Hand-over note after the customer visit

The customer runs water and food samples through a UV-visible spectrophotometer, and someone stands beside it changing tubes all day. They want a benchtop autosampler: a three-axis machine that brings a probe to each tube, waits while the instrument's own sipper draws the sample, then washes the probe. Carry-over between samples is their main worry.

**What it must do**
- Hold at least 40 tubes of 16 x 100 mm, filled to 10 mL, in batches that are loaded away from the machine and can't be put back the wrong way round.
- Leave no more than 0.5 mL in a tube.
- Go from the farthest tube to the wash, lifting and lowering included, within 8 s.
- Push with no more than 10 N if the probe meets a cap or a misplaced tube.
- Carry at least 400 mL of rinse liquid in a bottle with a GL45 neck, and warn when it runs low. Waste goes to the laboratory's drain.

**What it must fit**
- Bench space 370 mm wide and 350 mm deep, not counting bottle, plugs and tubing, under a shelf at 600 mm.
- One person lifts it: 8 kg at most, dry.
- Sipper tube 1.6 mm outside; nine-pin RS-232 and USB; 24 V from an external adapter, 40 W.

**What it must survive**
- Drips of dilute acid, which must stay out of the drives.
- A hand leaning on the outer end of the moving structure with 100 N, and a 50 N sideways knock at its highest rigid point.

We expect 300 a year, sold as a mid-priced accessory. The maker is a small laboratory-instrument builder with a sheet-metal and machine shop. Tooling money covers two small injection moulds and none the size of a housing. Assembly is by hand, with ordinary keys.

**Design reasoning**

**What the bench and the tubes ask for**

Three racks of 3 x 5 tubes give 45 places. At 21 x 22 mm pitch and 66 mm between racks, the tubes span 174 mm across and 88 mm deep. With the wash well at the left, the probe needs 194 mm of X and 119 mm of Y. I give it 230 and 160 mm. Z must clear a 100 mm tube and reach its floor: 130 mm.

The two abuse loads size the structure. The working loads are small, since the probe only drags its own tube.

**Moving the probe, not the racks**

A tray that slides the racks under a fixed beam needs the 145 mm rack plus 88 mm of travel. With 126 mm of case and pump behind, that makes 359 mm, over the 350 allowed, and it shakes open tubes. So the racks stand still and a cantilevered arm carries the probe.

The arm could pass through a slot in the housing's front, but that slot would face the tubes and their splashes. Instead a post rises through an 11 mm slot in the top, behind a hood. The slot has lips 5 mm above the case top, two strip brushes over it and a gutter in front.

**Holding up a 100 N hand**

The hand acts 222 mm in front of the post. The arm's spine is a 20 x 8 mm aluminium bar with a 9 mm profile rail beneath. In front of the post, its weakest section is at the cover's screw hole: 100 N x 204 mm on about 155 mm³ gives 132 MPa, against a yield of about 276. The rear spine screws see about 830 N each, or 165 MPa in an M3.

The post narrows to 40 x 8 mm in the slot: 23 N m / 427 mm³ = 54 MPa. Below it, two 12 mm hardened shafts 57 mm apart take the tipping. The front one carries 100 x 249 / 57 = 437 N and the rear one 337 N the other way, each through one long ball bushing. The lead screw lies between them and carries little of it.

**X and Y drives**

A 42 mm stepper in line with the X screw would add its 40 mm body to a 335 mm housing and break the 370 mm limit. It stands below the screw instead, with a 1:1 toothed belt. The screw is 8 mm with 10 mm lead. At 0.4 N m and 40% efficiency it would give 2π x 0.4 / 0.010 x 0.4 = 100 N at peak, too much beside a slot that a finger can enter. So the motor gets 40% of its current, which leaves 40 N at peak, and I rate it at 16 N. About 1.2 kg moves, so 1 m/s² needs 1.2 N plus the drag of brushes, bushings and cable chain. Speed is 100 mm/s at 600 rpm.

Y uses a 35 mm stepper whose own shaft is the lead screw, so there is no coupling. Its thread is steeper, so at 44% efficiency 0.18 N m gives about 50 N at peak, rated at 20 N and 80 mm/s. The nut floats across the screw in a pocket, so the rail alone guides.

**Z without a motor above the samples**

A Z motor on the arm would add 280 g to a saddle of about 140 g and trail a motor lead over open acid. I put the motor on the rear panel. It turns a rotor whose groove carries a solid 2.2 mm PEEK cable at 40 mm radius, and the cable pushes and pulls the probe's slider through an arched PTFE sleeve. The 130 mm stroke takes 186° of rotor.

The motor can give 0.4 / 0.040 = 10 N at the rotor. After sleeve friction I expect a stall near 7 N at the probe. The bare cable at full depth, 131.5 mm long with both ends held, buckles at 4π²EI/L² = 9.7 N, so the motor should stall first.

The cable pulls 9 mm from the mast's axis. On a 12 mm high slider that would lock only at a friction near 12 / (2 x 9) = 0.67.

The price is wear: the cable is strained 1.1 / 40 = 2.75% on the rotor. It is a replaceable part, released by two screws; how many strokes it lasts has to be found by running it before release.

**Sample path and wash**

The sipper's tube runs in one piece to the tip and lines the stainless probe, so no joint holds back sample. It has its own free arch as a service loop.

The tip is cut at 30° so that it can't seal on a tube's floor. Lowered, its middle is 3 mm above the floor of a tube with a 1 mm wall, which leaves about 0.2 mL.

In the wash station liquid rises in a 14 mm well and spills into a cup. It wets 94 mm of probe, where 10 mL of sample wets about 64 mm. One two-channel pump feeds and drains it, and the drain tube has the larger bore so that the cup can't fill. The PTFE probe guide sits above the length that the sample wets, even with the probe up.

**Making 300 a year with two moulds**

The moulds go to the arm's cover and pan, which are visible, thin and full of detail. The housing front is vacuum-formed from ABS with 1° of draft, which needs only a cheap tool. Rear panel, gutter, motor bracket and chain tray are laser-cut, bent steel. The base is 8 mm aluminium plate.

Parts that locate bearings or rails are milled aluminium; rotor, slider and cable guide are acetal. Deck, racks and wash station are polypropylene, for the acid: the deck is routed, the rack plates are laser-cut and hot-air welded. Each rack's front foot is 58 mm wide and its back foot 40 mm, so it seats one way only.

Steppers, screws, rail, bushings, bearings, pump, chain, sensors, fittings and the 500 mL bottle with its float switch are bought.

**Leads, assembly and service**

A cable chain of 20 mm bend radius carries the Y motor and Y sensor leads under the carriage. They climb beside the post in a shrink sleeve where the brushes sweep them.

The left end plate is dowelled to the base. The right one stands over oversize screw holes in the base and takes its place from the shafts. The arm slides onto the shafts as a unit before the right plate closes the drive. The rear panel is built complete with pump, Z drive and board, plugged in and closed. Covers follow, then the mast, cable and probe, and last the deck and racks. At the customer's bench the deck comes off again, with its two hoses pulled from their barbs, to reach the holes for two bench screws, which must still be added to the parts list. A key reaches the X motor's screws through the right plate, so the belt can be tightened with that plate in place. The socket screws take ordinary hex keys, 1.5 to 3 mm.

**Check against the note**

- Tubes: met, 45 against 40, in racks keyed by their feet.
- Residue: met by geometry, about 0.2 mL against 0.5.
- Time to wash: 1.63 s up, 1.94 s across, 1.63 s down, so 5.2 s plus ramps, against 8 s. Met on paper; to be timed.
- Push at an obstacle: about 7 N expected; to be tested.
- Rinse: met, 500 mL against 400, with a level switch and a waste hose to the laboratory's drain.
- Footprint: met, about 335 x 316 mm against 370 x 350, with the probe's thumbscrew at the front stop.
- Height: the free arch stands near 495 mm and may rise 20 mm more. Met under 600.
- Mass: budget 6.5 kg, possibly nearer 7.2. That it stays under 8 isn't shown: the parts' masses have to be added up, and the machine weighed.
- Connections: met for RS-232, USB and the 1.6 mm tube, not yet for power. The four motors' currents add up to 3.2 A. Their chopper drives usually draw less than that from the supply, but left alone they could still pass the 40 W asked. So the board measures their current and holds it to 1.5 A together, or 36 W, by letting a drive wait or slow down. With about 3 W for the 5 V rail that makes 39 W, too close to call. The power is to be measured, and the limit lowered if need be, and so is the time that the limit costs; the adapter gives 72 W.
- 100 N on the arm: met. The spine sees 132 MPa in front of the post. The front shaft, with the arm in the middle, sees 437 x 309 / 4 / 170 = 199 MPa, which hardened steel bears.
- 50 N on the mast: met once the base is screwed to the bench. Standing free, the 6.5 kg machine tips over its side feet under a steady push from about 64 N x 146 mm / 398 mm = 23 N with the arm in the middle; a short knock is to be tested. Feet wide enough would reach 50 x 398 / 64 = 311 mm to each side. Instead the base has two countersunk holes beside its front feet, 145 mm from the middle, for 5 mm wood screws, or M5 bolts through a top of another kind. The screw on the lifting side holds 50 x 398 / 291 = 68 N at most, even without the machine's weight. The screws make the machine harder to move, and on a bench that can't be drilled the need stays missed. The customer has to be asked about that; if drilling is ruled out, the base needs a clamp to the bench, which isn't drawn. The parts bear 50 N with little in hand: the Y carriage's tongue sees 9.4 N m on the 7 x 6 mm left beside its screw holes, which is 224 MPa against 276.
- Drips and carry-over: to be tested.
- Cost: not costed; the parts have to be priced at 300 a year.

The brushes won't stop a finger that is forced into the slot, so hands must keep off while the arm moves. Sense resistors on the board also hold the X motor to 0.4 A, 40% of its current, which leaves 40 N to drive the arm and, even if the screw ran without friction, no more than 2π x 0.4 x 0.4 / 0.010 = 100 N on the finger. A stop when the arm stalls isn't in the model yet: the board must get one, and the pinch is to be measured. If it can injure, the slot needs a cover that moves with the arm.

Two more weaknesses stay open. At full depth the slider stands just above the probe guide, and its play lets the tip wander 0.14 / 12 x 224 = 2.6 mm; the round floor of a tube with a 14 mm bore leaves about 4 mm. Whether the errors of rack and arm fit in the other 1.4 mm has to be added up. The axes have no encoders, so lost steps show only at the home sensors; how often each axis must go home has to be settled.

design.py (build123d, millimetres) builds the pieces and their assembly, and ends with product, the parts list, where each made piece names the folder of its shop programs. Part 1 of 3:

FILE: design.py
"""Benchtop XYZ autosampler for a UV-visible spectrophotometer.

X: belt and lead screw in the rear case. Y: lead screw and rail in the arm.
Z: a rotor on the rear panel pushes and pulls a cable through the arched sleeve.
Origin: on the bench, under the middle of the front cover's face.
"""
import math

from build123d import *


# ---------------------------------------------------------------- shop sizes
PITCH = {3: 0.5, 4: 0.7, 5: 0.8, 6: 1.0, 8: 1.25}
CLEAR = {3: 3.4, 4: 4.5, 5: 5.5}
SINK = {3: 6.8, 4: 9.1, 5: 11.3}  # countersinks for ISO 10642
COUNTERBORE = {3: 6.0, 4: 8.0}
LEAD_IN, END_CHAMFER = 0.3, 0.5
EDGE_BREAK = 0.3  # on the laser-cut edges of base plate and rear panel that a hand meets
SHEET, SHEET_R = 1.2, 1.2
CLINCH_HOLE = 4.2
PRESS = 0.03  # holes for dowels are reamed so much under size
PIN_D, PIN_IN_METAL, PIN_IN_PLASTIC = 3, 3 - PRESS, 2.9  # home flags and their seats
RIGHT, LEFT, BACK, FRONT, UP, DOWN = (1, 0, 0), (-1, 0, 0), (0, 1, 0), (0, -1, 0), (0, 0, 1), (0, 0, -1)

# ---------------------------------------------------------------- pose and travel
ARM_X, MAST_Y = 20, -30
X_RANGE, Y_RANGE, Z_RANGE = (-130, 100), (-135, 25), (-130, 0)
OVERTRAVEL, BUFFER_GRIP, BUFFER_D = 2, 0.3, 24  # the rubber stops grip their shafts
LEAD = 10  # both screws

# ---------------------------------------------------------------- base and deck
WIDTH, DECK_DEPTH, REAR_Y = 330, 180, 90
FOOT_H, BASE_T, BASE_INSET, BASE_R = 3, 8, 1.5, 6
BASE_TOP = FOOT_H + BASE_T
FEET = [(x, y) for x in (-138, 138) for y in (-160, 70)]
BENCH_HOLES = [(x, -140) for x in (-145, 145)]  # under the deck, beside the front feet: 5 mm countersunk screws hold the base to the bench
BASE_WINDOW, BASE_WINDOWS = (110, 120, 10), [(-72, -88), (72, -88)]
DECK_TOP, DECK_R, DECK_EDGE_R, DECK_GAP = 24, 8, 3, 0.5
COVE_R, COVE_LAND = 4, 1  # the blend from the deck up to the front cover
COVE_Y = -DECK_GAP - COVE_LAND - COVE_R
RECESS_W, RECESS_BACK, RECESS_Z, SEAT_Z = 240, -14, 21, 18
BED_W, BED_Z = 204, 20  # the shallow bed round the racks
DECK_PIN_D, DECK_PIN_L, DECK_PIN_SINK, DECK_SLOT = 6, 14, 7, 10
DECK_PINS = [(0, -168), (0, -18)]  # a hole and a slot, so that the deck can grow

# ---------------------------------------------------------------- case
PLATE_X, PLATE_T, PLATE_FRONT, PLATE_BACK = 154.5, 8, 8, 86.5  # end plates
PLATE_OUT = PLATE_X + PLATE_T
PLATE_MID = PLATE_X + PLATE_T / 2
CASE_TOP = 163
PLATE_TOP = CASE_TOP - SHEET
PLATE_WINDOW, PLATE_WINDOW_AT = (40, 80, 8), (46, 72)
KEY_NOTCH, KEY_NOTCH_Y = (16, 50, 6), 13  # in the right plate's front edge: with the window, it lets a key reach the X motor's screws
PLATE_SCREW_Y, PLATE_DOWEL_Y, HOOD_SCREW_Y = (27, 71), (15, 82), (29, 37)
DOWEL_D, DOWEL_HOLES = 4, (4.02, 4.15)  # the first locates, the second clocks
FLOAT_HOLE = 5  # for the screws of the right plate, which the shafts set
SIDE_SCREW_Z, COVER_SCREW_Y, PANEL_SCREW_Y = (30, 131), 17, 71
COVER_WALL, COVER_R, COVER_TOP, SIDE_HOLE = 2.5, 6, 188.4, 4
DRAFT = 1  # on the formed and moulded covers
COVER_PLAY, PANEL_PLAY = 0.4, 0.3  # on each side, over the end plates; the side walls spring in to their screws
COVER_X = PLATE_OUT + COVER_PLAY + COVER_WALL - (PLATE_FRONT - 1) * math.tan(math.radians(DRAFT))
SEAM_Y, SEAM_GAP, SEAM_R = 40, 0.5, 8
HOOD_Y, HOOD_SLOPE_Z, HOOD_R = 36, (168, 181), 6
PANEL_IN, PANEL_X, PANEL_BOTTOM = REAR_Y - SHEET, PLATE_OUT + PANEL_PLAY + SHEET, BASE_TOP + 0.5
PANEL_RELIEF = 2 * SHEET + SHEET_R
FLANGE_TOP = CASE_TOP - PANEL_RELIEF
SLOT_Y, SLOT_LIP = (49.5, 60.5), 168  # the post's waist runs between the raised lips of the hood back and the rear panel
HOOD_HALF, HOOD_WALL_Y, HOOD_WALL_TOP = 162, 22, 183.5
BRUSH_L, BRISTLE_L, BRISTLE_T, BRISTLE_Z = 320, 11, 1.5, SLOT_LIP + 0.2  # two strip brushes meet over the slot

# ---------------------------------------------------------------- X axis
X_Z, X_SCREW_Y, SHAFT_Y, SHAFT_D, SHAFT_SOCKET = 143, 41, (17, 74), 12, 3
SHAFT_L, SHAFT_THREAD = 2 * (PLATE_X + SHAFT_SOCKET), 9
X_SCREW_D, X_BEARING, JOURNAL_FIT = 8, (6, 19, 6), 0.005  # bearing 626 on a k5 journal
X_WAVE_T, BEARING_RELIEF = 0.8, 14  # the outer rings slide in their seats, and a wave washer loads them
BUSHING_D, BUSHING_L = 21, 57  # LM12LUU, one on each shaft
CARRIAGE_HALF, CARRIAGE_H, CARRIAGE_Y, CARRIAGE_R = 30, 28, (4, 86.5), 5.5
CARRIAGE_TOP, CARRIAGE_BOTTOM = X_Z + CARRIAGE_H / 2, X_Z - CARRIAGE_H / 2
PULLEY_NOTCH_X, PULLEY_NOTCH_Y, POST_SCREW_SINK = 11, (30, 50), 15
X_NUT_D, X_NUT_FLANGE, X_NUT_T, X_NUT_PCD = 10.2, 22, 3.5, 16
X_NUT_SEAT = X_NUT_D + 0.1
X_NUT_HOLES = [(X_NUT_PCD / 2 * math.cos(math.radians(a)), X_NUT_PCD / 2 * math.sin(math.radians(a))) for a in range(45, 360, 90)]
X_FLAG_AT, FLAG_L, FLAG_SINK, SENSOR_SEAT = (58, X_Z + 6), 14, 6, 2
LEAD_NOTCH_BACK, LEAD_GUARD_D = 61.5, 6.5  # under the slot the carriage ends flush with the post: the leads climb there, and 12.5 stay free at the stop, as on the left
BELT_CENTRES, BELT_W, PULLEY_D, PULLEY_X = 90, 6, 12.22, 137  # GT2, 20 teeth, belt 220 long
PULLEY_HUB, PULLEY_L, PULLEY_FLANGE = 7, 16, 16
X_MOTOR_X, X_MOTOR_Y = 129, 25
X_MOTOR_Z = X_Z - math.sqrt(BELT_CENTRES**2 - (X_SCREW_Y - X_MOTOR_Y) ** 2)
BRACKET_T, BRACKET_W, BRACKET_TOP, BRACKET_TOE, BELT_SLOT = 2, 42, 78, 153, 3
BRACKET_SCREWS = [(145, X_MOTOR_Y - 13), (145, X_MOTOR_Y + 13)]
CHAIN_Y, CHAIN_R, CHAIN_END_L, CHAIN_END_H, CHAIN_SCREW_X, CHAIN_FIXED_X = 55, 20, 16, 8, (-3.5, 3.5), 5
CHAIN_L = 185  # between its end links: half the travel, the bend, and 5 to spare
CHAIN_Z = CARRIAGE_BOTTOM - CHAIN_END_H
CHAIN_BEND_X = (CHAIN_FIXED_X + ARM_X - CHAIN_END_L + math.pi * CHAIN_R - CHAIN_L) / 2
TRAY_TOP = CHAIN_Z - 2 * CHAIN_R - CHAIN_END_H
TRAY_X, TRAY_Y = (-130, 20), (18, 40, 64)
TRAY_SCREWS = [(-110, 26), (0, 26)]

# ---------------------------------------------------------------- bought units
NEMA17 = dict(side=42.3, length=40, pitch=31, shaft=24)
NEMA14 = dict(side=35.2, length=34, pitch=26, shaft=3)  # a linear actuator: its shaft runs on as the lead screw, and its bearings take the thrust
PILOT_D, MOTOR_SHAFT_D, SHAFT_FLAT, MOTOR_THREAD = 22, 5, 2, 4.5
MOTOR_SOCKET = (16, 5)  # its width, and how far it stands off the motor's side
PILOT_SEAT, HUB_BORE = PILOT_D + 0.05, MOTOR_SHAFT_D + 0.02
SENSOR_W, SENSOR_H, SENSOR_HOLE, SENSOR_FOOT = 12, 12, 6.5, 3
BLOCK_THREAD = 3  # MGN9H
GUIDE_PORT, CAP_PORT = (10, 12), (5, 6.5)  # thread and depth of M6 flat-bottom ports: the fitting grips the sleeve's end on the floor
BARB_THREAD, O_RING, O_RING_SEAT = 8, (6, 1.5), (10, 1.15)

# ---------------------------------------------------------------- arm
ARM_FRONT, ARM_BACK, ARM_HALF, HEAD_HALF, ARM_STEP, ARM_R = -183, 100.5, 15, 28, (10, 14), 5
ARM_BOTTOM, BAND_TOP, ARM_TOP, ARM_WALL, ARM_EDGE_R = 194, 203, 229.5, 2, 3.5
FLOOR_BACK, SKIRT_Y, SKIRT_Z, PAN_EDGE_R = 34, (37, 50), 173, 1.5
PAN_FLOOR, INSIDE_R, SHUT_OFF = ARM_BOTTOM + ARM_WALL, 1, 5
PAN_BACK, TAB_HALF, TAB_DRAFT = (98, 96), 25, 0.5  # the pan is open behind and slides off forward; a tab of the cover closes it
LIP_T, LIP_H, LIP_PLAY = 0.9, 1.5, 0.1  # the cover's lip in the pan's rebate
PAN_SIDE_SCREWS = [(51, 191), (59, 191)]  # y and z, into the post's left side
ARM_SLOT_Y, ARM_SLOT_TOP = (-173, 15), 211  # on the left side; it runs right through the shoulder, which ends at its full wall
Y_Z, Y_SCREW_D, Y_BUSH, Y_END_PLAY = 203.5, 6, (4, 8, 6), 1  # the screw's far end slides in a sintered bush
POST_Y, POST_HALF, NECK_HALF, POST_SHOULDER, POST_TOP, POST_GROOVE = (47, 63), 25.6, 20, 186, 224, 1
POST_HIP, POST_TOP_HALF, WAIST_T, WAIST_Z = 200, 24.5, 8, (160, 173)
POST_MID, POST_FOOT = sum(POST_Y) / 2, CARRIAGE_TOP - POST_GROOVE
POST_SCREW_X, POST_BORE = (-14, 14), 8
SPINE_HALF, SPINE_Z, SPINE_TOP, SPINE_FRONT, SEAT_DEPTH = 10, 219, 227, -179, 1
SPINE_SCREWS = [(x, y) for x in (-6, 6) for y in (POST_MID - 4, POST_MID + 4)]
ARM_COVER_SCREW_Y = (-149, 29)
RAIL_W, RAIL_H, RAIL_Y, RAIL_PITCH, BLOCK_H, BLOCK_L = 9, 6.5, (-171, 33), 20, 10, 40  # MGN9H
RAIL_BASE = SPINE_Z + SEAT_DEPTH
RAIL_HOLE_Y = [sum(RAIL_Y) / 2 + (k - 4.5) * RAIL_PITCH for k in range(10)]
CAP_HALF, CAP_Y, CAP_SCREW_X, PAN_SCREW_X = 11, (SPINE_FRONT + RAIL_Y[0]) / 2, (-6.5, 6.5), (-7.2, 7.2)
# The Y carriage and the mast block, along y from the mast
YC_HALF, YC_Y, YC_BOTTOM, YC_TOP = 11.5, (-4, 36), 197, RAIL_BASE - BLOCK_H
BLOCK_MID = YC_Y[0] + BLOCK_L / 2
BLOCK_SCREWS = [(x, BLOCK_MID + y) for x in (-7.5, 7.5) for y in (-8, 8)]
YC_SEAT = 204.7
Y_NUT, Y_NUT_H, Y_NUT_R = (16, 8), 9.5, 2.6  # the nut floats across the screw in a pocket, which keeps it from turning
Y_NUT_POCKET, Y_NUT_FLOOR, Y_SCREW_HOLE = (Y_NUT[0] + 0.8, Y_NUT[1] + 0.1), YC_BOTTOM + 1, Y_SCREW_D + 1.2
TONGUE_X, TONGUE_Z, TONGUE_SCREW_Y = -36, 204, (0, 8)
Y_FLAG_AT = (-8.5, 206.5)  # x and z, on the carriage's back, inside the covers
Y_BUFFER_X, Y_BUFFER_FLATS, Y_BUFFER_STUD = 8, 5.5, 6  # a spacer on the post stops the carriage before the flag meets the sensor's floor
Y_BUFFER_L = POST_Y[0] - (MAST_Y + Y_RANGE[1] + OVERTRAVEL + YC_Y[1])

# ---------------------------------------------------------------- mast
MAST_X, MAST_D, MAST_L, MAST_TOP = -27, 10, 170, 397.5
MAST_FLAT = 4  # from the axis, on the left: it keys the block, the slider and the cap
MAST_THREAD, MAST_SEAT, SLIDER_PLAY, MAST_CAP_PLAY, KEY_RELIEF = 8.5, MAST_D + 0.03, 0.07, 0.05, 3.2
MB_HALF, MB_Y, MB_TOP, MB_CHAMFER, MB_R, MB_SET_Z = 9, (-16, 12), 245, 2.5, 3, 236
MB_BOTTOM = YC_TOP - 1  # a shoulder in front of the tongue
PROBE_Y, PROBE_D, PROBE_WALL, PROBE_MITRE = -10, 2.4, 0.4, 30
PROBE_L = 234  # lowered, the tip stands 3 above the floor of a 16 x 100 tube
PROBE_COLLAR, PROBE_COLLAR_BORE = (4, 4), PROBE_D + 0.05  # diameter and height; it stands on the slider and sets the probe's depth
PROBE_HOLE, PROBE_GUIDE, PROBE_RELIEF = PROBE_D + 0.1, PROBE_D + 0.2, 7
BUSH_HEAD, BUSH_THREAD, BUSH_NECK, BUSH_MOUTH, BUSH_CONE = (7, 3), 6, (4.7, 1.6), 5, 60  # the probe's guide, M6
SLIDER_Z, SLIDER_H, SLIDER_R, SLIDER_FRONT, SLIDER_NOSE, CABLE_BOSS = 381, 12, 8, -17.5, 9, 10
TOP_GAP, MAST_CAP_H, MAST_CAP_R, BLEND_R = 1.5, 8, 7, 3.2
SLIDER_TOP = SLIDER_Z + SLIDER_H
MAST_CAP_Z, PROBE_TIP = SLIDER_TOP + TOP_GAP, SLIDER_TOP + PROBE_COLLAR[1] - PROBE_L
THUMBSCREW_L = 8  # its tip bears on the probe while its head is still clear of the slider
CABLE_R, CABLE_ANGLE = 9, -40  # the cable acts beside the probe, so that the slider doesn't cock on the mast
CABLE_AT = (CABLE_R * math.cos(math.radians(CABLE_ANGLE)), CABLE_R * math.sin(math.radians(CABLE_ANGLE)))
CABLE_D, CABLE_HOLE, SLEEVE_D = 2.2, 2.35, 3.2  # solid PEEK: its bare 131.5 at full depth bear 9.7 N, and the motor stalls at 7 N
NIPPLE_D, NIPPLE_OUT, NIPPLE_IN = 5, CABLE_BOSS / 2, 2.5  # the cable's screw nipple, and its lengths from the cable
NIPPLE_SEAT, NIPPLE_WAY = NIPPLE_D + 0.1, (-CABLE_AT[1] / CABLE_R, CABLE_AT[0] / CABLE_R, 0)

# ---------------------------------------------------------------- rear panel
Z_AT, Z_RADIUS, CABLE_PLANE = (96, 86), 40, 109
ROTOR_D, ROTOR_Y, HUB_D, GROOVE_W = 82, (95, 103.5, 116), 20, 2.5
CLAMP_R, CLAMP_ANGLE, Z_FLAG_R, Z_FLAG_TIP, Z_FLAG_L, HUB_SCREW_Y = 36, 150, 25, 97, 12, 99
CLAMP_WAY = (math.cos(math.radians(CLAMP_ANGLE)), 0, math.sin(math.radians(CLAMP_ANGLE)))
SHROUD_D, SHROUD_BORE, SHROUD_END = 98, 83.4, 20
SHROUD_MID = (SHROUD_D + SHROUD_BORE) / 4
SHROUD_SCREWS = [(SHROUD_MID * math.cos(math.radians(a)), SHROUD_MID * math.sin(math.radians(a))) for a in (125, 235, 330)]
GUIDE_X, GUIDE_Z, GUIDE_Y, GUIDE_SCREWS = (22, 52), (18, 46), 125, [(31, 37), (45, 26)]
SAMPLE_AT, SAMPLE_D, SAMPLE_HOLE, GUIDE_HOLE = (46, 120), 1.6, 3.2, 2.5
TIE_Z, TIE_D = (160, 185), 6  # the sample tube's last tie to the sleeve
PUMP_AT, PUMP_SIDE, PUMP_PITCH, PUMP_DEPTH = (-114, 44), 60, 52, 36
PUMP_WINDOW, PUMP_NOTCH = (44, 44, 5), (12, 19, 1)  # the motor's socket passes the notch, which the pump's flange covers
PUMP_PORT_X, PUMP_PORT_Y = 14, (106, 118)
BOARD_AT, BOARD_SIZE, BOARD_T, BOARD_STANDOFF = (-6, 80), (140, 76), 1.6, 8
BOARD_HOLES = [(x, y) for x in (-65, 0, 65) for y in (-33, 33)]
BOARD_Y = REAR_Y - BOARD_STANDOFF
PLUGS = {"pump": (-47, 32), "y motor": (-17, 32), "x motor": (17, 32), "z motor": (47, 32), "x home": (-64, 8), "y home": (-64, -6),
         "level": (-64, -19), "com 1": (-48, -32), "com 2": (-33, -32), "usb": (-14, -32), "z home": (13, -32), "lamp": (27, -32), "power": (50, -31)}
SOCKET_Z, COM_X, USB_X, LAMP_X, JACK_X, SWITCH_X = 26, (-56, -18), 22, 62, 100, 132
COM_CUTOUT, COM_PITCH, USB_CUTOUT, USB_PITCH = (19.5, 11), 25, (13, 12), 26
SWITCH_CUTOUT, JACK_HOLE, LAMP_HOLE, GROMMET_HOLE = (19.2, 12.9), 8.2, 5.1, 10  # the sensor's plug passes the last, and the grommet is split
LEVEL_SOCKET_AT, GROMMET_AT = (-140, 104), (Z_AT[0] - 28, Z_AT[1] - 14)

# ---------------------------------------------------------------- racks
RACK_PITCH, RACK_W, RACK_Y, RACK_T, RACK_TOP_T = 66, 65.7, (-158, -32), 4, 6
RACK_X = (-RACK_PITCH, 0, RACK_PITCH)
RACK_MID, RACK_L = sum(RACK_Y) / 2, RACK_Y[1] - RACK_Y[0]
RACK_LEVELS, RACK_LIP, RACK_LIP_R, HANDLE_TOP = (26, 51, 95), 19, 3, 118
HANDLE_WINDOW, HANDLE_Z = (45, 9, 1.5), 107.5
EAR_W, EAR_PLAY, SEAT_PLAY, RELIEF_D = 7, 0.2, 0.3, 6.5
RACK_FEET, RACK_FOOT_Z, RACK_SHOULDER = (58, 40), 15, BED_Z + 0.5  # front and back foot differ, so that a rack seats one way only
SEAT_L, RAMP_W, RAMP_ANGLE = 8, 2, 30  # each foot's slot in the deck, and the lead-ins of both
RAMP_H = RAMP_W / math.tan(math.radians(RAMP_ANGLE))
# x, y of the edge that locates, the way out from the rack, and the width of each slot
RACK_SEATS = [(x, y - way * (RACK_T + SEAT_PLAY), way, w + 2 * SEAT_PLAY) for x in RACK_X for y, way, w in zip(RACK_Y, (-1, 1), RACK_FEET)]
TUBE_HOLE, TUBE_SEAT, TUBE_PITCH, TUBE_GRID = 17, 8, (21, 22), (3, 5)  # for 16 x 100 mm tubes

# ---------------------------------------------------------------- rinse
RINSE_AT, RINSE_D, RINSE_TOP = (-114, -20), 36, 149
RINSE_SPIGOT, RINSE_SHOULDER, INLET_D = 24, DECK_TOP + 2.5, 5  # the shoulder clears the deck's blend
RINSE_SCREW_X, RINSE_THREAD = -4.5, 10.5  # beside the well
SPIGOT_FLAT, SPIGOT_PLAY = 9, 0.1  # the flat keeps the well under the probe
CUP_D, CUP_Z, WELL_X, WELL_D, WELL_Z, DRAIN_X, DRAIN_D, DRAIN_Z = 30, 127, 7, 14, 30, -5.5, 7, 65
RINSE_FLAT, RINSE_FLAT_Z, INLET_Z, OUTLET_Z, RINSE_TUBE_D = -16.5, (RINSE_SHOULDER, 78), 36, 70, 5
BOTTLE_AT, BOTTLE_D, BOTTLE_SHOULDER, COLLAR_D, COLLAR_TOP = (-203, -58), 68, 186, 50, 191
NECK_D, NECK_PITCH, NECK_TOP = 45, 4, 211  # GL45
LID_D, LID_Z, LID_BOSS_D, LID_CHAMFER = 58, (192, 215, 227), 43, (2, 1)
LID_THREAD, LID_RELIEF = 13, NECK_D + 0.5
LID_PORT_X = (-11, 0, 11)


# ================================================================ features
LOW, HIGH = (Align.CENTER, Align.CENTER, Align.MIN), (Align.CENTER, Align.CENTER, Align.MAX)
CUT = Mode.SUBTRACT


def at(point, way=UP, x=None):
    """A place whose z axis points along way."""
    return Plane(point, x_dir=x, z_dir=way).location


def on(way, *points):
    """Places on a face that looks along way."""
    return Locations(*[at(p, way) for p in points])


def across(y):
    """A sketch plane at that y, with x to the right and z up."""
    return Plane.XZ.offset(-y)


def square(pitch):
    return [(u * pitch / 2, v * pitch / 2) for u in (-1, 1) for v in (-1, 1)]


def block(xs, ys, zs, mode=Mode.ADD):
    with Locations((min(xs), min(ys), min(zs))):
        Box(abs(xs[1] - xs[0]), abs(ys[1] - ys[0]), abs(zs[1] - zs[0]), align=Align.MIN, mode=mode)


def disc(d, z0, z1, mode=Mode.ADD):
    with Locations((0, 0, z0)):
        Cylinder(d / 2, z1 - z0, align=LOW, mode=mode)


def bore(d, depth):
    Cylinder(d / 2, depth, align=HIGH, mode=CUT)


def drilled(d, depth):
    """A blind hole that ends in the drill's point."""
    bore(d, depth)
    with Locations((0, 0, -depth)):
        Cone(0, d / 2, 0.3 * d, align=HIGH, mode=CUT)


def sink(d, mouth):
    Cone(d / 2, mouth / 2, (mouth - d) / 2, align=HIGH, mode=CUT)


def seat(d, depth):
    """A fitted bore with its lead-in."""
    bore(d, depth)
    sink(d, d + 2 * LEAD_IN)


def tapped(d, depth):
    """A blind thread, drilled three pitches deeper."""
    bore(d, depth)
    bore(d - PITCH[d], depth + 3 * PITCH[d])


def countersunk(d, depth):
    bore(CLEAR[d], depth)
    sink(CLEAR[d], SINK[d])


def counterbored(d, depth, head):
    bore(CLEAR[d], depth)
    bore(COUNTERBORE[d], head)


def flag_seat():
    seat(PIN_IN_METAL, FLAG_SINK)
    bore(PIN_D - 0.2, FLAG_SINK + 2)


def port(thread, depth, length):
    """An M6 flat-bottom port for the sleeve, with the cable's way through its floor."""
    bore(6, thread)
    bore(6 - PITCH[6], depth)
    bore(GUIDE_HOLE, length)


def nearest(shapes, point):
    return shapes.sort_by_distance(point)[0]


def keyed_hole(d, flat, play, relief):
    """The hole for a round of diameter d with a flat on its left; the cutter runs out at both ends of the flat."""
    r, flat = d / 2 + play, flat + play
    with BuildSketch() as s:
        Circle(r)
        with Locations((-flat, 0)):
            Rectangle(d, d, align=(Align.MAX, Align.CENTER), mode=CUT)
        with Locations(*[(relief / 2 - flat, k * math.sqrt(r**2 - flat**2)) for k in (-1, 1)]):
            Circle(relief / 2)
    return s.sketch


def bent_section(corners, t, r):
    """The section of a bent sheet whose middle runs through corners."""
    pts = [Vector(*c) for c in corners]
    ways = [(b - a).normalized() for a, b in zip(pts, pts[1:])]
    normals = [Vector(-w.Y, w.X) for w in ways]
    shifts = [normals[0], *((a + b) / (1 + a.dot(b)) for a, b in zip(normals, normals[1:])), normals[-1]]
    left, right = ([p + s * (side * t / 2) for p, s in zip(pts, shifts)] for side in (1, -1))
    with BuildSketch() as s:
        Polygon(*right, *left[::-1], align=None)
        for k in range(1, len(pts) - 1):
            inner, outer = (left, right) if ways[k - 1].cross(ways[k]).Z > 0 else (right, left)
            fillet(nearest(s.vertices(), outer[k]), r + t)
            fillet(nearest(s.vertices(), inner[k]), r)
    return s.sketch


# ================================================================ base, deck and case
def make_base_plate():
    with BuildPart() as p:
        with BuildSketch(Plane.XY.offset(FOOT_H)):
            with Locations((0, (REAR_Y - DECK_DEPTH + BASE_INSET) / 2)):
                RectangleRounded(WIDTH - 2 * BASE_INSET, REAR_Y + DECK_DEPTH - BASE_INSET, BASE_R)
            with Locations(*BASE_WINDOWS):
                RectangleRounded(*BASE_WINDOW, mode=CUT)
        extrude(amount=BASE_T)
        for x, d in (-PLATE_MID, CLEAR[4]), (PLATE_MID, FLOAT_HOLE):
            with on(UP, *[(x, y, BASE_TOP) for y in PLATE_SCREW_Y]):
                bore(d, BASE_T)
        with on(UP, *[(-PLATE_MID, y, BASE_TOP) for y in PLATE_DOWEL_Y]):
            seat(DOWEL_D - PRESS, BASE_T)
        with on(UP, *[(x, y, BASE_TOP) for x, y in DECK_PINS]):
            seat(DECK_PIN_D - PRESS, BASE_T)
        with on(UP, *[(x, y, BASE_TOP) for x, y in BRACKET_SCREWS + TRAY_SCREWS]):
            bore(4, BASE_T)  # M4
        with on(UP, *[(x, y, BASE_TOP) for x, y in BENCH_HOLES]):
            countersunk(5, BASE_T)
    return p.part


def rack_seat(way, width):
    """The slot for one foot. The foot's inner face bears on the edge at y = 0, which has a ramp."""
    with BuildPart() as p:
        with BuildSketch(Plane.XY.offset(RACK_FOOT_Z)) as s:
            with Locations((0, way * SEAT_L / 2)):
                Rectangle(width, SEAT_L)
            fillet([v for v in s.vertices() if abs(v.Y) > 1], RELIEF_D / 2)
            with GridLocations(width - RELIEF_D, 0, 2, 1):
                Circle(RELIEF_D / 2)
        extrude(amount=BED_Z - RACK_FOOT_Z)
        with BuildSketch(Plane.YZ):
            Polygon(*[(0, BED_Z - RAMP_H), (0, BED_Z), (-way * RAMP_W, BED_Z)][::way], align=None)
        extrude(amount=(width - RELIEF_D) / 2, both=True)
    return p.part


def make_deck():
    seats = [Pos(x, y) * rack_seat(way, width) for x, y, way, width in RACK_SEATS]
    rinse_seat = Pos(*RINSE_AT, SEAT_Z) * keyed_hole(RINSE_SPIGOT, SPIGOT_FLAT, SPIGOT_PLAY, RELIEF_D)
    with BuildPart() as p:
        block((-WIDTH / 2, WIDTH / 2), (-DECK_DEPTH, -DECK_GAP), (BASE_TOP, DECK_TOP))
        fillet(p.edges().filter_by(Axis.Z).group_by(Axis.Y)[0], DECK_R)
        fillet(p.edges().group_by(Axis.Z)[-1].sort_by(Axis.Y)[:-1], DECK_EDGE_R)
        with BuildSketch(Plane.YZ):
            with Locations((COVE_Y, DECK_TOP)):
                Rectangle(COVE_R + COVE_LAND, COVE_R, align=Align.MIN)
            with Locations((COVE_Y, DECK_TOP + COVE_R)):
                Circle(COVE_R, mode=CUT)
        extrude(amount=WIDTH / 2 - COVER_R, both=True)
        with BuildSketch(Plane.XY.offset(RECESS_Z)):  # spills run off at the front
            with Locations((0, RECESS_BACK - DECK_DEPTH / 2)):
                RectangleRounded(RECESS_W, DECK_DEPTH, DECK_R)
        extrude(amount=DECK_TOP, mode=CUT)
        with BuildSketch(Plane.XY.offset(BED_Z)), Locations((0, RACK_MID)):
            RectangleRounded(BED_W, RACK_L - 2 * (RACK_T + SEAT_PLAY) + 2 * SEAT_L, RELIEF_D / 2)
        extrude(amount=DECK_TOP, mode=CUT)
        add(seats, mode=CUT)
        extrude(rinse_seat, amount=DECK_TOP, dir=UP, mode=CUT)
        with BuildSketch(Plane.XY.offset(BASE_TOP)):
            with Locations(DECK_PINS[0]):
                Circle(DECK_PIN_D / 2 + 0.1)
            with Locations(DECK_PINS[1]):
                SlotOverall(DECK_SLOT, DECK_PIN_D + 0.2, rotation=90)
        extrude(amount=DECK_PIN_SINK, mode=CUT)
        with on(DOWN, (RINSE_AT[0] + RINSE_SCREW_X, RINSE_AT[1], BASE_TOP)):
            countersunk(4, SEAT_Z - BASE_TOP)
    return p.part


def cover_body(inset, depth):
    """The drafted tub of the front cover, inset from its outer skin; it runs on below the base."""
    with BuildPart() as p:
        with BuildSketch(across(inset)):
            with Locations((0, COVER_TOP / 2 - inset)):
                grown = inset * math.tan(math.radians(DRAFT))
                RectangleRounded(2 * (COVER_X - inset + grown), COVER_TOP + 2 * grown, COVER_R - inset + 0.5)
        extrude(amount=inset - depth, taper=-DRAFT)
        fillet(p.edges().group_by(Axis.Y)[0], COVER_R - inset)
    return p.part


def cover_trim():
    """The side outline of the front cover, in y and z."""
    r = SEAM_R + SEAM_GAP
    with BuildSketch() as s:
        Polygon((-1, PANEL_BOTTOM), (SEAM_Y, PANEL_BOTTOM), (SEAM_Y, FLANGE_TOP - SEAM_R), (SEAM_Y + r, FLANGE_TOP - SEAM_R), (SEAM_Y + r, HOOD_SLOPE_Z[0]),
                (HOOD_Y, HOOD_SLOPE_Z[1]), (HOOD_Y, COVER_TOP + 5), (-1, COVER_TOP + 5), align=None)
        with Locations((SEAM_Y + r, FLANGE_TOP - SEAM_R)):
            Circle(r, mode=CUT)
        for corner in (HOOD_Y, HOOD_SLOPE_Z[1]), (SEAM_Y + r, HOOD_SLOPE_Z[0]):
            fillet(nearest(s.vertices(), corner), HOOD_R)
    return s.sketch


def make_front_cover():
    outer, inner, trim = cover_body(0, 55), cover_body(COVER_WALL, 60), Plane.YZ * cover_trim()
    with BuildPart() as p:
        add(outer)
        add(inner, mode=CUT)
        extrude(trim, amount=WIDTH, both=True, mode=Mode.INTERSECT)
        with on(RIGHT, *[(WIDTH, COVER_SCREW_Y, z) for z in SIDE_SCREW_Z]):
            bore(SIDE_HOLE, 2 * WIDTH)
    return p.part


def hood_corners():
    wall, lip, z = HOOD_WALL_Y + SHEET / 2, SLOT_Y[0] - SHEET / 2, PLATE_TOP + SHEET / 2
    return [(wall, HOOD_WALL_TOP), (wall, z), (lip, z), (lip, SLOT_LIP)]


def make_hood_back():
    """Closes the hood from behind. It is a gutter that takes drips past the end plates, and its lip is the front edge of the arm's slot."""
    section = Plane.YZ * bent_section(hood_corners(), SHEET, SHEET_R)
    with BuildPart() as p:
        extrude(section, amount=HOOD_HALF, both=True)
        with on(UP, *[(x, y, CASE_TOP) for x in (-PLATE_MID, PLATE_MID) for y in HOOD_SCREW_Y]):
            bore(CLEAR[3], SHEET)
    return p.part


MOTOR_SCREWS = [(Z_AT[0] + u, Z_AT[1] + v) for u, v in square(NEMA17["pitch"])]
Z_PART_SCREWS = [(Z_AT[0] + u, Z_AT[1] + v) for u, v in SHROUD_SCREWS + GUIDE_SCREWS]
PUMP_SCREWS = [(PUMP_AT[0] + u, PUMP_AT[1] + v) for u, v in square(PUMP_PITCH)]
BOARD_SCREWS = [(BOARD_AT[0] + u, BOARD_AT[1] + v) for u, v in BOARD_HOLES]
COM_SCREWS = [(x + u * COM_PITCH / 2, SOCKET_Z) for x in COM_X for u in (-1, 1)]
USB_SCREWS = [(USB_X + u * USB_PITCH / 2, SOCKET_Z) for u in (-1, 1)]
Z_SENSOR_AT = (Z_AT[0] - Z_FLAG_R, Z_AT[1])
Z_SENSOR_SCREW = (Z_SENSOR_AT[0], Z_SENSOR_AT[1] + SENSOR_HOLE)
VENT_SLOT, VENT_PITCH, VENT_COUNT, VENT_AT = (22, 3), 8, 14, (-6, 138)


def panel_cutouts():
    """Everything that is cut out of the rear face, in x and z."""
    with BuildSketch() as s:
        for d, places in ((CLEAR[3], MOTOR_SCREWS + Z_PART_SCREWS + COM_SCREWS + USB_SCREWS), (CLINCH_HOLE, PUMP_SCREWS + BOARD_SCREWS + [Z_SENSOR_SCREW]),
                          (PILOT_D + 0.3, [Z_AT]), (JACK_HOLE, [(JACK_X, SOCKET_Z), LEVEL_SOCKET_AT]), (LAMP_HOLE, [(LAMP_X, SOCKET_Z)]), (GROMMET_HOLE, [GROMMET_AT])):
            with Locations(*places):
                Circle(d / 2)
        with Locations(PUMP_AT):
            RectangleRounded(*PUMP_WINDOW)
            with Locations((PUMP_WINDOW[0] / 2, 0)):
                RectangleRounded(*PUMP_NOTCH)
        with Locations(*[(x, SOCKET_Z) for x in COM_X]):  # DE-9
            RectangleRounded(*COM_CUTOUT, 2.5)
        with Locations((USB_X, SOCKET_Z)):  # USB type B
            RectangleRounded(*USB_CUTOUT, 0.5)
        with Locations((SWITCH_X, SOCKET_Z)):
            Rectangle(*SWITCH_CUTOUT)
        with Locations(VENT_AT), GridLocations(VENT_PITCH, 0, VENT_COUNT, 1):
            SlotOverall(*VENT_SLOT, rotation=90)
    return s.sketch


def make_rear_panel():
    x, y, z, front = PANEL_X - SHEET / 2, REAR_Y - SHEET / 2, CASE_TOP - SHEET / 2, SEAM_Y + SEAM_GAP
    sides = Plane.XY.offset(PANEL_BOTTOM) * bent_section([(-x, front), (-x, y), (x, y), (x, front)], SHEET, SHEET_R)
    lip = SLOT_Y[1] + SHEET / 2
    top = Plane.YZ * bent_section([(y, PANEL_BOTTOM), (y, z), (lip, z), (lip, SLOT_LIP)], SHEET, SHEET_R)
    cutouts = across(REAR_Y) * panel_cutouts()
    with BuildPart() as p:
        extrude(sides, amount=FLANGE_TOP - PANEL_BOTTOM, dir=UP)
        fillet(p.edges().filter_by(Axis.X).group_by(Axis.Y)[0].group_by(Axis.Z)[-1], SEAM_R)
        extrude(top, amount=PANEL_X - PANEL_RELIEF, both=True)
        extrude(cutouts, amount=SHEET, dir=FRONT, mode=CUT)
        with on(RIGHT, *[(WIDTH, PANEL_SCREW_Y, z) for z in SIDE_SCREW_Z]):
            bore(SIDE_HOLE, 2 * WIDTH)
    return p.part


def end_plate(side):
    """x = 0 is the inner face. The left plate is dowelled to the base."""
    inward, outward, mid, out = (-side, 0, 0), (side, 0, 0), side * PLATE_T / 2, side * PLATE_T
    with BuildPart() as p:
        block((0, out), (PLATE_FRONT, PLATE_BACK), (BASE_TOP, PLATE_TOP))
        with BuildSketch(Plane.YZ):
            with Locations(PLATE_WINDOW_AT):
                RectangleRounded(*PLATE_WINDOW)
            if side > 0:
                with Locations((KEY_NOTCH_Y - KEY_NOTCH[0] / 2, X_MOTOR_Z + 3)):
                    RectangleRounded(*KEY_NOTCH)
        extrude(amount=out, mode=CUT)
        with on(inward, (0, X_SCREW_Y, X_Z)):
            seat(X_BEARING[1], X_BEARING[2] + (X_WAVE_T if side < 0 else 0))
            bore(BEARING_RELIEF, PLATE_T)
        with on(inward, *[(0, y, X_Z) for y in SHAFT_Y]):
            seat(SHAFT_D, SHAFT_SOCKET)
        with on(outward, *[(out, y, X_Z) for y in SHAFT_Y]):
            countersunk(5, PLATE_T)
        with on(outward, *[(out, y, z) for y in (COVER_SCREW_Y, PANEL_SCREW_Y) for z in SIDE_SCREW_Z]):
            bore(3, PLATE_T)  # M3
        with on(DOWN, *[(mid, y, BASE_TOP) for y in PLATE_SCREW_Y]):
            tapped(4, 9.5)
        with on(UP, *[(mid, y, PLATE_TOP) for y in HOOD_SCREW_Y]):
            tapped(3, 6)
        if side < 0:
            with on(DOWN, (mid, PLATE_DOWEL_Y[0], BASE_TOP)):
                seat(DOWEL_HOLES[0], 10)
            with on(DOWN, (mid, PLATE_DOWEL_Y[1], BASE_TOP)):
                drilled(DOWEL_HOLES[1], 10)
            with BuildSketch(Plane.YZ), Locations((X_FLAG_AT[0], PLATE_TOP)):  # keys the home sensor, and keeps it clear of the carriage
                RectangleRounded(SENSOR_W + 0.2, 2 * (PLATE_TOP - X_FLAG_AT[1] + 6), 3)
            extrude(amount=-SENSOR_SEAT, mode=CUT)
            with on(inward, (0, X_FLAG_AT[0], X_FLAG_AT[1] + SENSOR_HOLE)):
                bore(3, PLATE_T)  # M3
    return p.part


def make_left_end_plate():
    return end_plate(-1)


def make_right_end_plate():
    return end_plate(1)


# ================================================================ X axis
def make_guide_shaft():
    with BuildPart() as p:
        Cylinder(SHAFT_D / 2, SHAFT_L)  # g6 as sold
        chamfer(p.edges().filter_by(GeomType.CIRCLE), END_CHAMFER)
        for way in 1, -1:
            with on((0, 0, way), (0, 0, way * SHAFT_L / 2)):
                tapped(5, SHAFT_THREAD)
    return p.part


def bracket_corners():
    x, z = X_MOTOR_X + BRACKET_T / 2, BASE_TOP + BRACKET_T / 2
    return [(BRACKET_TOE, z), (x, z), (x, BRACKET_TOP)]


def bracket_slots():
    """The motor slides down these to tighten the belt; NEMA 17 face."""
    with BuildSketch() as s:
        SlotCenterToCenter(BELT_SLOT, PILOT_D + 0.4, rotation=90)
        with Locations(*square(NEMA17["pitch"])):
            SlotCenterToCenter(BELT_SLOT, CLEAR[3], rotation=90)
    return s.sketch


def make_x_motor_bracket():
    section = across(X_MOTOR_Y) * bent_section(bracket_corners(), BRACKET_T, BRACKET_T)
    slots = Plane.YZ.offset(X_MOTOR_X) * Pos(X_MOTOR_Y, X_MOTOR_Z) * bracket_slots()
    with BuildPart() as p:
        extrude(section, amount=BRACKET_W / 2, both=True)
        extrude(slots, amount=BRACKET_T, dir=RIGHT, mode=CUT)
        with on(UP, *[(x, y, BASE_TOP + BRACKET_T) for x, y in BRACKET_SCREWS]):
            bore(CLEAR[4], BRACKET_T)
    return p.part


def tray_corners():
    low, high = BASE_TOP + SHEET / 2, TRAY_TOP - SHEET / 2
    return [(TRAY_Y[0], low), (TRAY_Y[1], low), (TRAY_Y[1], high), (TRAY_Y[2], high)]


def make_chain_tray():
    section = Plane.YZ.offset(TRAY_X[0]) * bent_section(tray_corners(), SHEET, SHEET_R)
    with BuildPart() as p:
        extrude(section, amount=TRAY_X[1] - TRAY_X[0], dir=RIGHT)
        with on(UP, *[(x, y, BASE_TOP + SHEET) for x, y in TRAY_SCREWS]):
            bore(CLEAR[4], SHEET)
        with on(UP, *[(CHAIN_FIXED_X + x, CHAIN_Y, TRAY_TOP) for x in CHAIN_SCREW_X]):
            bore(CLINCH_HOLE, SHEET)
    return p.part


def make_x_carriage():
    h, (front, back) = CARRIAGE_HALF, PULLEY_NOTCH_Y
    corners = [(NECK_HALF, LEAD_NOTCH_BACK), (PULLEY_NOTCH_X, back), (PULLEY_NOTCH_X, front)]
    with BuildPart() as p:
        with BuildSketch(Plane.XY.offset(CARRIAGE_BOTTOM)) as s:
            with Locations((0, sum(CARRIAGE_Y) / 2)):
                Rectangle(2 * h, CARRIAGE_Y[1] - CARRIAGE_Y[0])
            Polygon((h, front), (h, LEAD_NOTCH_BACK), corners[0], (NECK_HALF, back), *corners[1:], align=None, mode=CUT)
            fillet([nearest(s.vertices(), corner) for corner in corners], CARRIAGE_R)
        extrude(amount=CARRIAGE_H)
        block((-h, h), (POST_Y[0] - 0.05, POST_Y[1] + 0.05), (POST_FOOT, CARRIAGE_TOP), CUT)
        with on(LEFT, *[(-h, y, X_Z) for y in SHAFT_Y]):
            seat(BUSHING_D, 2 * h)
        with on(LEFT, (-h, X_SCREW_Y, X_Z)):
            seat(X_NUT_SEAT, 2 * h)
        with on(LEFT, *[(-h, X_SCREW_Y + u, X_Z + v) for u, v in X_NUT_HOLES]):
            tapped(3, 6)
        with on(LEFT, (-h, *X_FLAG_AT)):
            flag_seat()
        with on(UP, *[(0, y, CARRIAGE_TOP) for y in SHAFT_Y]):
            bore(3, 5)  # M3
        with on(DOWN, *[(x, POST_MID, CARRIAGE_BOTTOM) for x in POST_SCREW_X]):
            counterbored(4, CARRIAGE_H, POST_SCREW_SINK)
        with on(DOWN, *[(x, CHAIN_Y, CARRIAGE_BOTTOM) for x in CHAIN_SCREW_X]):
            tapped(3, 6)
    return p.part


# ================================================================ arm
def make_arm_post():
    with BuildPart() as p:
        with BuildSketch(across(POST_Y[1])) as s:
            with Locations((0, POST_FOOT)):
                Rectangle(2 * NECK_HALF, POST_TOP - POST_FOOT, align=(Align.CENTER, Align.MIN))
            side = [(POST_HALF, POST_SHOULDER), (POST_HALF, POST_HIP), (POST_TOP_HALF, POST_TOP)]
            Polygon(*side, *[(-x, z) for x, z in side[::-1]], align=None)
            fillet([nearest(s.vertices(), (x, POST_SHOULDER)) for x in (-NECK_HALF, NECK_HALF)], 4.5)
        extrude(amount=POST_Y[1] - POST_Y[0])
        block((-SPINE_HALF - 0.05, SPINE_HALF + 0.05), POST_Y, (SPINE_Z, POST_TOP), CUT)
        for face, k in zip(POST_Y, (-1, 1)):
            block((-POST_HALF, POST_HALF), (face, POST_MID + k * WAIST_T / 2), WAIST_Z, CUT)
        with on(LEFT, *[(-POST_HALF, y, z) for y, z in PAN_SIDE_SCREWS]):
            tapped(3, 6)
        with on(BACK, (0, POST_Y[1], Y_Z)):  # NEMA 14 face
            seat(PILOT_SEAT, 2.5)
            bore(POST_BORE, POST_Y[1] - POST_Y[0])
        with on(BACK, *[(u, POST_Y[1], Y_Z + v) for u, v in square(NEMA14["pitch"])]):
            bore(CLEAR[3], POST_Y[1] - POST_Y[0])
        with on(FRONT, (Y_FLAG_AT[0] - SENSOR_HOLE, POST_Y[0], Y_FLAG_AT[1])):
            tapped(3, 6)
        with on(FRONT, (Y_BUFFER_X, POST_Y[0], Y_Z)):
            tapped(3, Y_BUFFER_STUD + 1)
        with on(UP, *[(x, y, SPINE_Z) for x, y in SPINE_SCREWS]):
            tapped(3, 5)
        with on(DOWN, *[(x, POST_MID, POST_FOOT) for x in POST_SCREW_X]):
            tapped(4, 9.5)
    return p.part


def make_arm_spine():
    t = SPINE_TOP - SPINE_Z
    with BuildPart() as p:
        block((-SPINE_HALF, SPINE_HALF), (SPINE_FRONT, POST_Y[1]), (SPINE_Z, SPINE_TOP))
        block((-RAIL_W / 2 - 0.05, RAIL_W / 2 + 0.05), (SPINE_FRONT, POST_Y[1]), (SPINE_Z, RAIL_BASE), CUT)  # MGN9 rail seat
        with on(UP, *[(0, y, SPINE_TOP) for y in (*RAIL_HOLE_Y, *ARM_COVER_SCREW_Y)]):
            bore(3, t)  # M3
        with on(UP, *[(x, y, SPINE_TOP) for x, y in SPINE_SCREWS + [(x, CAP_Y) for x in CAP_SCREW_X]]):
            countersunk(3, t)
    return p.part


def make_y_end_cap():
    with BuildPart() as p:
        block((-CAP_HALF, CAP_HALF), (SPINE_FRONT, RAIL_Y[0]), (PAN_FLOOR, SPINE_Z))
        block((-RAIL_W / 2, RAIL_W / 2), (SPINE_FRONT, RAIL_Y[0]), (SPINE_Z, RAIL_BASE - 0.2))  # key in the rail seat
        with on(BACK, (0, RAIL_Y[0], Y_Z)):
            seat(Y_BUSH[1], RAIL_Y[0] - SPINE_FRONT)
        with on(UP, *[(x, CAP_Y, SPINE_Z) for x in CAP_SCREW_X]):
            tapped(3, 5)
        with on(DOWN, *[(x, CAP_Y, PAN_FLOOR) for x in PAN_SCREW_X]):
            tapped(3, 5)
    return p.part


def make_y_carriage():
    with BuildPart() as p:
        with BuildSketch(Plane.XY.offset(YC_BOTTOM)) as s:
            Polygon((TONGUE_X, YC_Y[0]), (YC_HALF, YC_Y[0]), (YC_HALF, YC_Y[1]), (-YC_HALF, YC_Y[1]), (-YC_HALF, MB_Y[1]), (TONGUE_X, MB_Y[1]), align=None)
            fillet(nearest(s.vertices(), (-YC_HALF, MB_Y[1])), CARRIAGE_R)
        extrude(amount=YC_TOP - YC_BOTTOM)
        block((TONGUE_X, -YC_HALF), YC_Y, (YC_BOTTOM, TONGUE_Z), CUT)
        with BuildSketch(Plane.XY.offset(Y_NUT_FLOOR)), Locations((0, BLOCK_MID)):
            RectangleRounded(*Y_NUT_POCKET, Y_NUT_R)
        extrude(amount=YC_TOP - Y_NUT_FLOOR, mode=CUT)
        with on(BACK, (0, YC_Y[1], Y_Z)):
            bore(Y_SCREW_HOLE, YC_Y[1] - YC_Y[0])
        with on(BACK, (Y_FLAG_AT[0], YC_Y[1], Y_FLAG_AT[1])):
            flag_seat()
        with on(DOWN, *[(x, y, YC_BOTTOM) for x, y in BLOCK_SCREWS]):  # MGN9H block
            counterbored(3, YC_TOP - YC_BOTTOM, YC_SEAT - YC_BOTTOM)
        with on(UP, *[(MAST_X, y, YC_TOP) for y in TONGUE_SCREW_Y]):
            bore(CLEAR[4], YC_TOP - TONGUE_Z)
    return p.part


def arm_plan(inset, back=ARM_BACK):
    """The arm's plan at the seam, inset from its skin."""
    side = [(ARM_HALF, ARM_FRONT), (ARM_HALF, ARM_STEP[0]), (HEAD_HALF, ARM_STEP[1]), (HEAD_HALF, back)]
    with BuildSketch(Plane.XY.offset(BAND_TOP)) as s:
        Polygon(*side, *[(-x, y) for x, y in side[::-1]], align=None)
        fillet(s.vertices().group_by(Axis.Y)[1], ARM_R / 2)
        fillet([nearest(s.vertices(), (k * x, y)) for k in (-1, 1) for x, y in (side[0], side[2], side[3])], ARM_R)
        if inset:
            offset(amount=-inset)
    return s.sketch


def arm_body(inset, z, back=ARM_BACK):
    """That plan, drafted from the seam to the height z."""
    plan = arm_plan(inset, back)
    with BuildPart() as p:
        extrude(plan, amount=z - BAND_TOP, taper=DRAFT)
    return p.part


def arm_cover_outside():
    body = arm_body(0, ARM_TOP)
    return fillet(body.edges().group_by(Axis.Z)[-1], ARM_EDGE_R)


def arm_slot():
    """The tongue's way through the cover's left wall; its ends lean so that the mould can shut on them."""
    with BuildPart() as p:
        with BuildSketch(Plane.XY.offset(BAND_TOP)), Locations((-ARM_HALF, ARM_SLOT_Y[0])):
            Rectangle(2 * (ARM_HALF - SPINE_HALF), ARM_SLOT_Y[1] - ARM_SLOT_Y[0], align=(Align.CENTER, Align.MIN))
        extrude(amount=ARM_SLOT_TOP - BAND_TOP, taper=SHUT_OFF)
    return p.part


def cover_lip():
    """The lip round the cover's rim, but for the slot, and the tab that closes the pan behind."""
    ring = arm_plan(ARM_WALL - LIP_T) - arm_plan(ARM_WALL)
    tab = arm_plan(0) & Pos(0, ARM_BACK, BAND_TOP) * Rectangle(2 * TAB_HALF, 2 * ARM_WALL)
    with BuildPart() as p:
        extrude(ring, amount=LIP_H, dir=DOWN)
        block((-HEAD_HALF, 0), (ARM_SLOT_Y[0], ARM_STEP[1] + ARM_R), (SKIRT_Z, BAND_TOP), CUT)
        extrude(tab, amount=SKIRT_Z - BAND_TOP, taper=TAB_DRAFT)
    return p.part


def make_arm_cover():
    outside, room, slot, lip = arm_cover_outside(), arm_body(ARM_WALL, SPINE_TOP), arm_slot(), cover_lip()
    room = fillet(room.edges().group_by(Axis.Z)[-1], INSIDE_R)
    with BuildPart() as p:
        add(outside)
        add(room, mode=CUT)
        add(slot, mode=CUT)
        add(lip)
        with on(UP, *[(0, y, ARM_TOP) for y in ARM_COVER_SCREW_Y]):
            countersunk(3, ARM_TOP - SPINE_TOP)
    return p.part

def pan_side():
    """The pan's side outline: a shallow tray that drops into a skirt behind the hood."""
    with BuildSketch(Plane.YZ) as s:
        Polygon((ARM_FRONT - 1, ARM_BOTTOM), (SKIRT_Y[0], ARM_BOTTOM), (SKIRT_Y[1], SKIRT_Z), (PAN_BACK[1], SKIRT_Z), (PAN_BACK[0], BAND_TOP), (ARM_FRONT - 1, BAND_TOP), align=None)
    return s.sketch


def arm_pan_outside():
    body, side = arm_body(0, SKIRT_Z - 1), pan_side()
    with BuildPart() as p:
        add(body)
        extrude(side, amount=2 * HEAD_HALF, both=True, mode=Mode.INTERSECT)
        fillet(nearest(p.faces(), (0, 0, ARM_BOTTOM)).edges().sort_by(Axis.Y)[:-1], PAN_EDGE_R)
    return p.part


def make_arm_pan(drilled_too=True):
    outside, tray, deep = arm_pan_outside(), arm_body(ARM_WALL, PAN_FLOOR), arm_body(ARM_WALL, SKIRT_Z - 1, ARM_BACK + ARM_R)
    rebate = arm_body(ARM_WALL - LIP_T - LIP_PLAY, BAND_TOP - LIP_H - 2 * LIP_PLAY)
    tray = fillet(tray.edges().group_by(Axis.Z)[0], INSIDE_R)
    skirt = split(deep, across(FLOOR_BACK), Keep.BOTTOM)
    with BuildPart() as p:
        add(outside)
        add([tray, skirt, rebate], mode=CUT)
        if drilled_too:
            with on(LEFT, *[(-HEAD_HALF, y, z) for y, z in PAN_SIDE_SCREWS]):
                bore(CLEAR[3], 2 * ARM_WALL)
        with on(UP, *[(x, CAP_Y, PAN_FLOOR) for x in PAN_SCREW_X]):
            bore(CLEAR[3], ARM_WALL)
    return p.part


# ================================================================ mast; x and y count from its axis
def make_mast_block():
    with BuildPart() as p:
        block((-MB_HALF, MB_HALF), MB_Y, (MB_BOTTOM, MB_TOP))
        fillet(p.edges().filter_by(Axis.Z), MB_R)
        chamfer(p.edges().group_by(Axis.Z)[-1], MB_CHAMFER)
        block((-MB_HALF, MB_HALF), (YC_Y[0] - 0.05, MB_Y[1]), (MB_BOTTOM, YC_TOP), CUT)  # it stands on the carriage's tongue
        with on(UP, (0, 0, MB_TOP)):
            seat(MAST_SEAT, MB_TOP - MAST_TOP + MAST_L)
        with on(UP, (0, PROBE_Y, MB_TOP)):
            bore(6, BUSH_THREAD + 3)  # M6
        with on(DOWN, (0, PROBE_Y, MB_BOTTOM)):  # wide, so that the wet probe touches nothing
            drilled(PROBE_RELIEF, MB_TOP - MB_BOTTOM - BUSH_THREAD - 1)
        with on(DOWN, *[(0, y, YC_TOP) for y in TONGUE_SCREW_Y]):
            tapped(4, 7.5)
        with on(LEFT, (-MB_HALF, 0, MB_SET_Z)):
            bore(3, MB_HALF)  # M3
    return p.part


def make_probe_guide():
    """Screwed into the mast block's top by its knurled head, above the length of probe that a 10 mL sample wets; its mouth is a funnel."""
    funnel = (BUSH_MOUTH - PROBE_GUIDE) / 2 / math.tan(math.radians(BUSH_CONE / 2))
    with BuildPart() as p:
        disc(BUSH_HEAD[0], 0, BUSH_HEAD[1])
        disc(BUSH_NECK[0], -BUSH_NECK[1], 0)
        disc(6, -BUSH_THREAD, -BUSH_NECK[1])  # M6
        chamfer(p.edges().group_by(Axis.Z)[0], END_CHAMFER)
        with on(UP, (0, 0, BUSH_HEAD[1])):
            bore(PROBE_GUIDE, BUSH_THREAD + BUSH_HEAD[1])
            Cone(PROBE_GUIDE / 2, BUSH_MOUTH / 2, funnel, align=HIGH, mode=CUT)
    return p.part


def make_mast():
    with BuildPart() as p:
        Cylinder(MAST_D / 2, MAST_L, align=HIGH)
        chamfer(p.edges().filter_by(GeomType.CIRCLE), END_CHAMFER)
        block((-MAST_D, -MAST_FLAT), (-MAST_D, MAST_D), (-MAST_L, 0), CUT)
        tapped(3, MAST_THREAD)
    return p.part


def make_z_slider():
    way, nose, mid = keyed_hole(MAST_D, MAST_FLAT, SLIDER_PLAY, KEY_RELIEF), SLIDER_NOSE / 2, SLIDER_H / 2
    boss_tip, boss_root = (Vector(r, CABLE_BOSS / 2).rotate(Axis.Z, CABLE_ANGLE) for r in (CABLE_R + CABLE_BOSS / 2, 0))
    corners = [(-nose, SLIDER_FRONT), (nose, SLIDER_FRONT), boss_tip]
    with BuildPart() as p:
        with BuildSketch() as s:
            Circle(SLIDER_R)
            Polygon((-nose, 0), *corners, boss_root, align=None)
            fillet([nearest(s.vertices(), corner) for corner in corners], 2)
            fillet([nearest(s.vertices(), corner) for corner in ((-nose, -SLIDER_R), boss_root)], BLEND_R)
        extrude(amount=SLIDER_H)
        extrude(way, amount=SLIDER_H, mode=CUT)
        with on(UP, (0, PROBE_Y, SLIDER_H)):
            seat(PROBE_HOLE, SLIDER_H)
        with on(UP, (*CABLE_AT, SLIDER_H)):
            bore(CABLE_HOLE, SLIDER_H)
        with on(FRONT, (0, SLIDER_FRONT, mid)):
            tapped(3, PROBE_Y - SLIDER_FRONT + 1.5)
        with on(NIPPLE_WAY, Vector(*CABLE_AT, mid) + Vector(NIPPLE_WAY) * SLIDER_R):
            drilled(NIPPLE_SEAT, SLIDER_R + NIPPLE_IN)
    return p.part


def make_mast_cap():
    """The probe's collar rises past it in the blend between its two rounds."""
    socket = keyed_hole(MAST_D, MAST_FLAT, MAST_CAP_PLAY, KEY_RELIEF)
    with BuildPart() as p:
        with BuildSketch():
            with Locations(Rot(Z=180)):
                Circle(MAST_CAP_R)
            with Locations(CABLE_AT):
                Circle(CABLE_BOSS / 2)
        extrude(amount=MAST_CAP_H)
        fillet(p.edges().filter_by(Axis.Z).sort_by_distance(Vector(CABLE_AT) / 2)[:2], BLEND_R)
        extrude(socket, amount=MAST_TOP - MAST_CAP_Z, mode=CUT)
        with on(UP, (0, 0, MAST_CAP_H)):
            countersunk(3, MAST_CAP_H)
        with on(UP, (*CABLE_AT, MAST_CAP_H)):
            port(*CAP_PORT, MAST_CAP_H)
    return p.part


def make_probe():
    """The PTFE sample tube is drawn tight through it as a liner, and cut flush; the slanted tip can't seal on a tube's floor."""
    with BuildPart() as p:
        disc(PROBE_D, -2, PROBE_L)
        disc(PROBE_D - 2 * PROBE_WALL, -2, PROBE_L, CUT)
        split(bisect_by=Plane.XY.rotated((0, -PROBE_MITRE, 0)))
    return p.part


def make_probe_collar():
    """Silver-soldered flush with the probe's top."""
    with BuildPart() as p:
        disc(PROBE_COLLAR[0], 0, PROBE_COLLAR[1])
        with on(DOWN, (0, 0, 0)):
            seat(PROBE_COLLAR_BORE, PROBE_COLLAR[1])
    return p.part


# ================================================================ Z drive; x and z count from the rotor's axis
def make_z_rotor():
    root = Z_RADIUS - CABLE_D / 2
    with BuildPart() as p:
        with BuildSketch():
            Polygon((0, ROTOR_Y[0]), (HUB_D / 2, ROTOR_Y[0]), (HUB_D / 2, ROTOR_Y[1]), (ROTOR_D / 2, ROTOR_Y[1]), (ROTOR_D / 2, ROTOR_Y[2]), (0, ROTOR_Y[2]), align=None)
            with Locations((root, CABLE_PLANE)):
                Rectangle(5, GROOVE_W, align=(Align.MIN, Align.CENTER), mode=CUT)
        revolve(axis=Axis.Y)
        with on(FRONT, (0, ROTOR_Y[0], 0)):
            seat(HUB_BORE, ROTOR_Y[2] - ROTOR_Y[0])
        with on(RIGHT, (HUB_D / 2, HUB_SCREW_Y, 0)):
            bore(3, HUB_D / 2)  # M3
        with on(FRONT, (-Z_FLAG_R, ROTOR_Y[1], 0)):
            drilled(PIN_IN_PLASTIC, Z_FLAG_TIP + Z_FLAG_L - ROTOR_Y[1])
        with on(CLAMP_WAY, Vector(CLAMP_WAY) * ROTOR_D / 2 + (0, CABLE_PLANE, 0)):  # takes the cable's hooked end
            drilled(CABLE_HOLE, 9)
        with on(BACK, Vector(CLAMP_WAY) * CLAMP_R + (0, ROTOR_Y[2], 0)):
            tapped(3, ROTOR_Y[2] - CABLE_PLANE + 1)
    return p.part
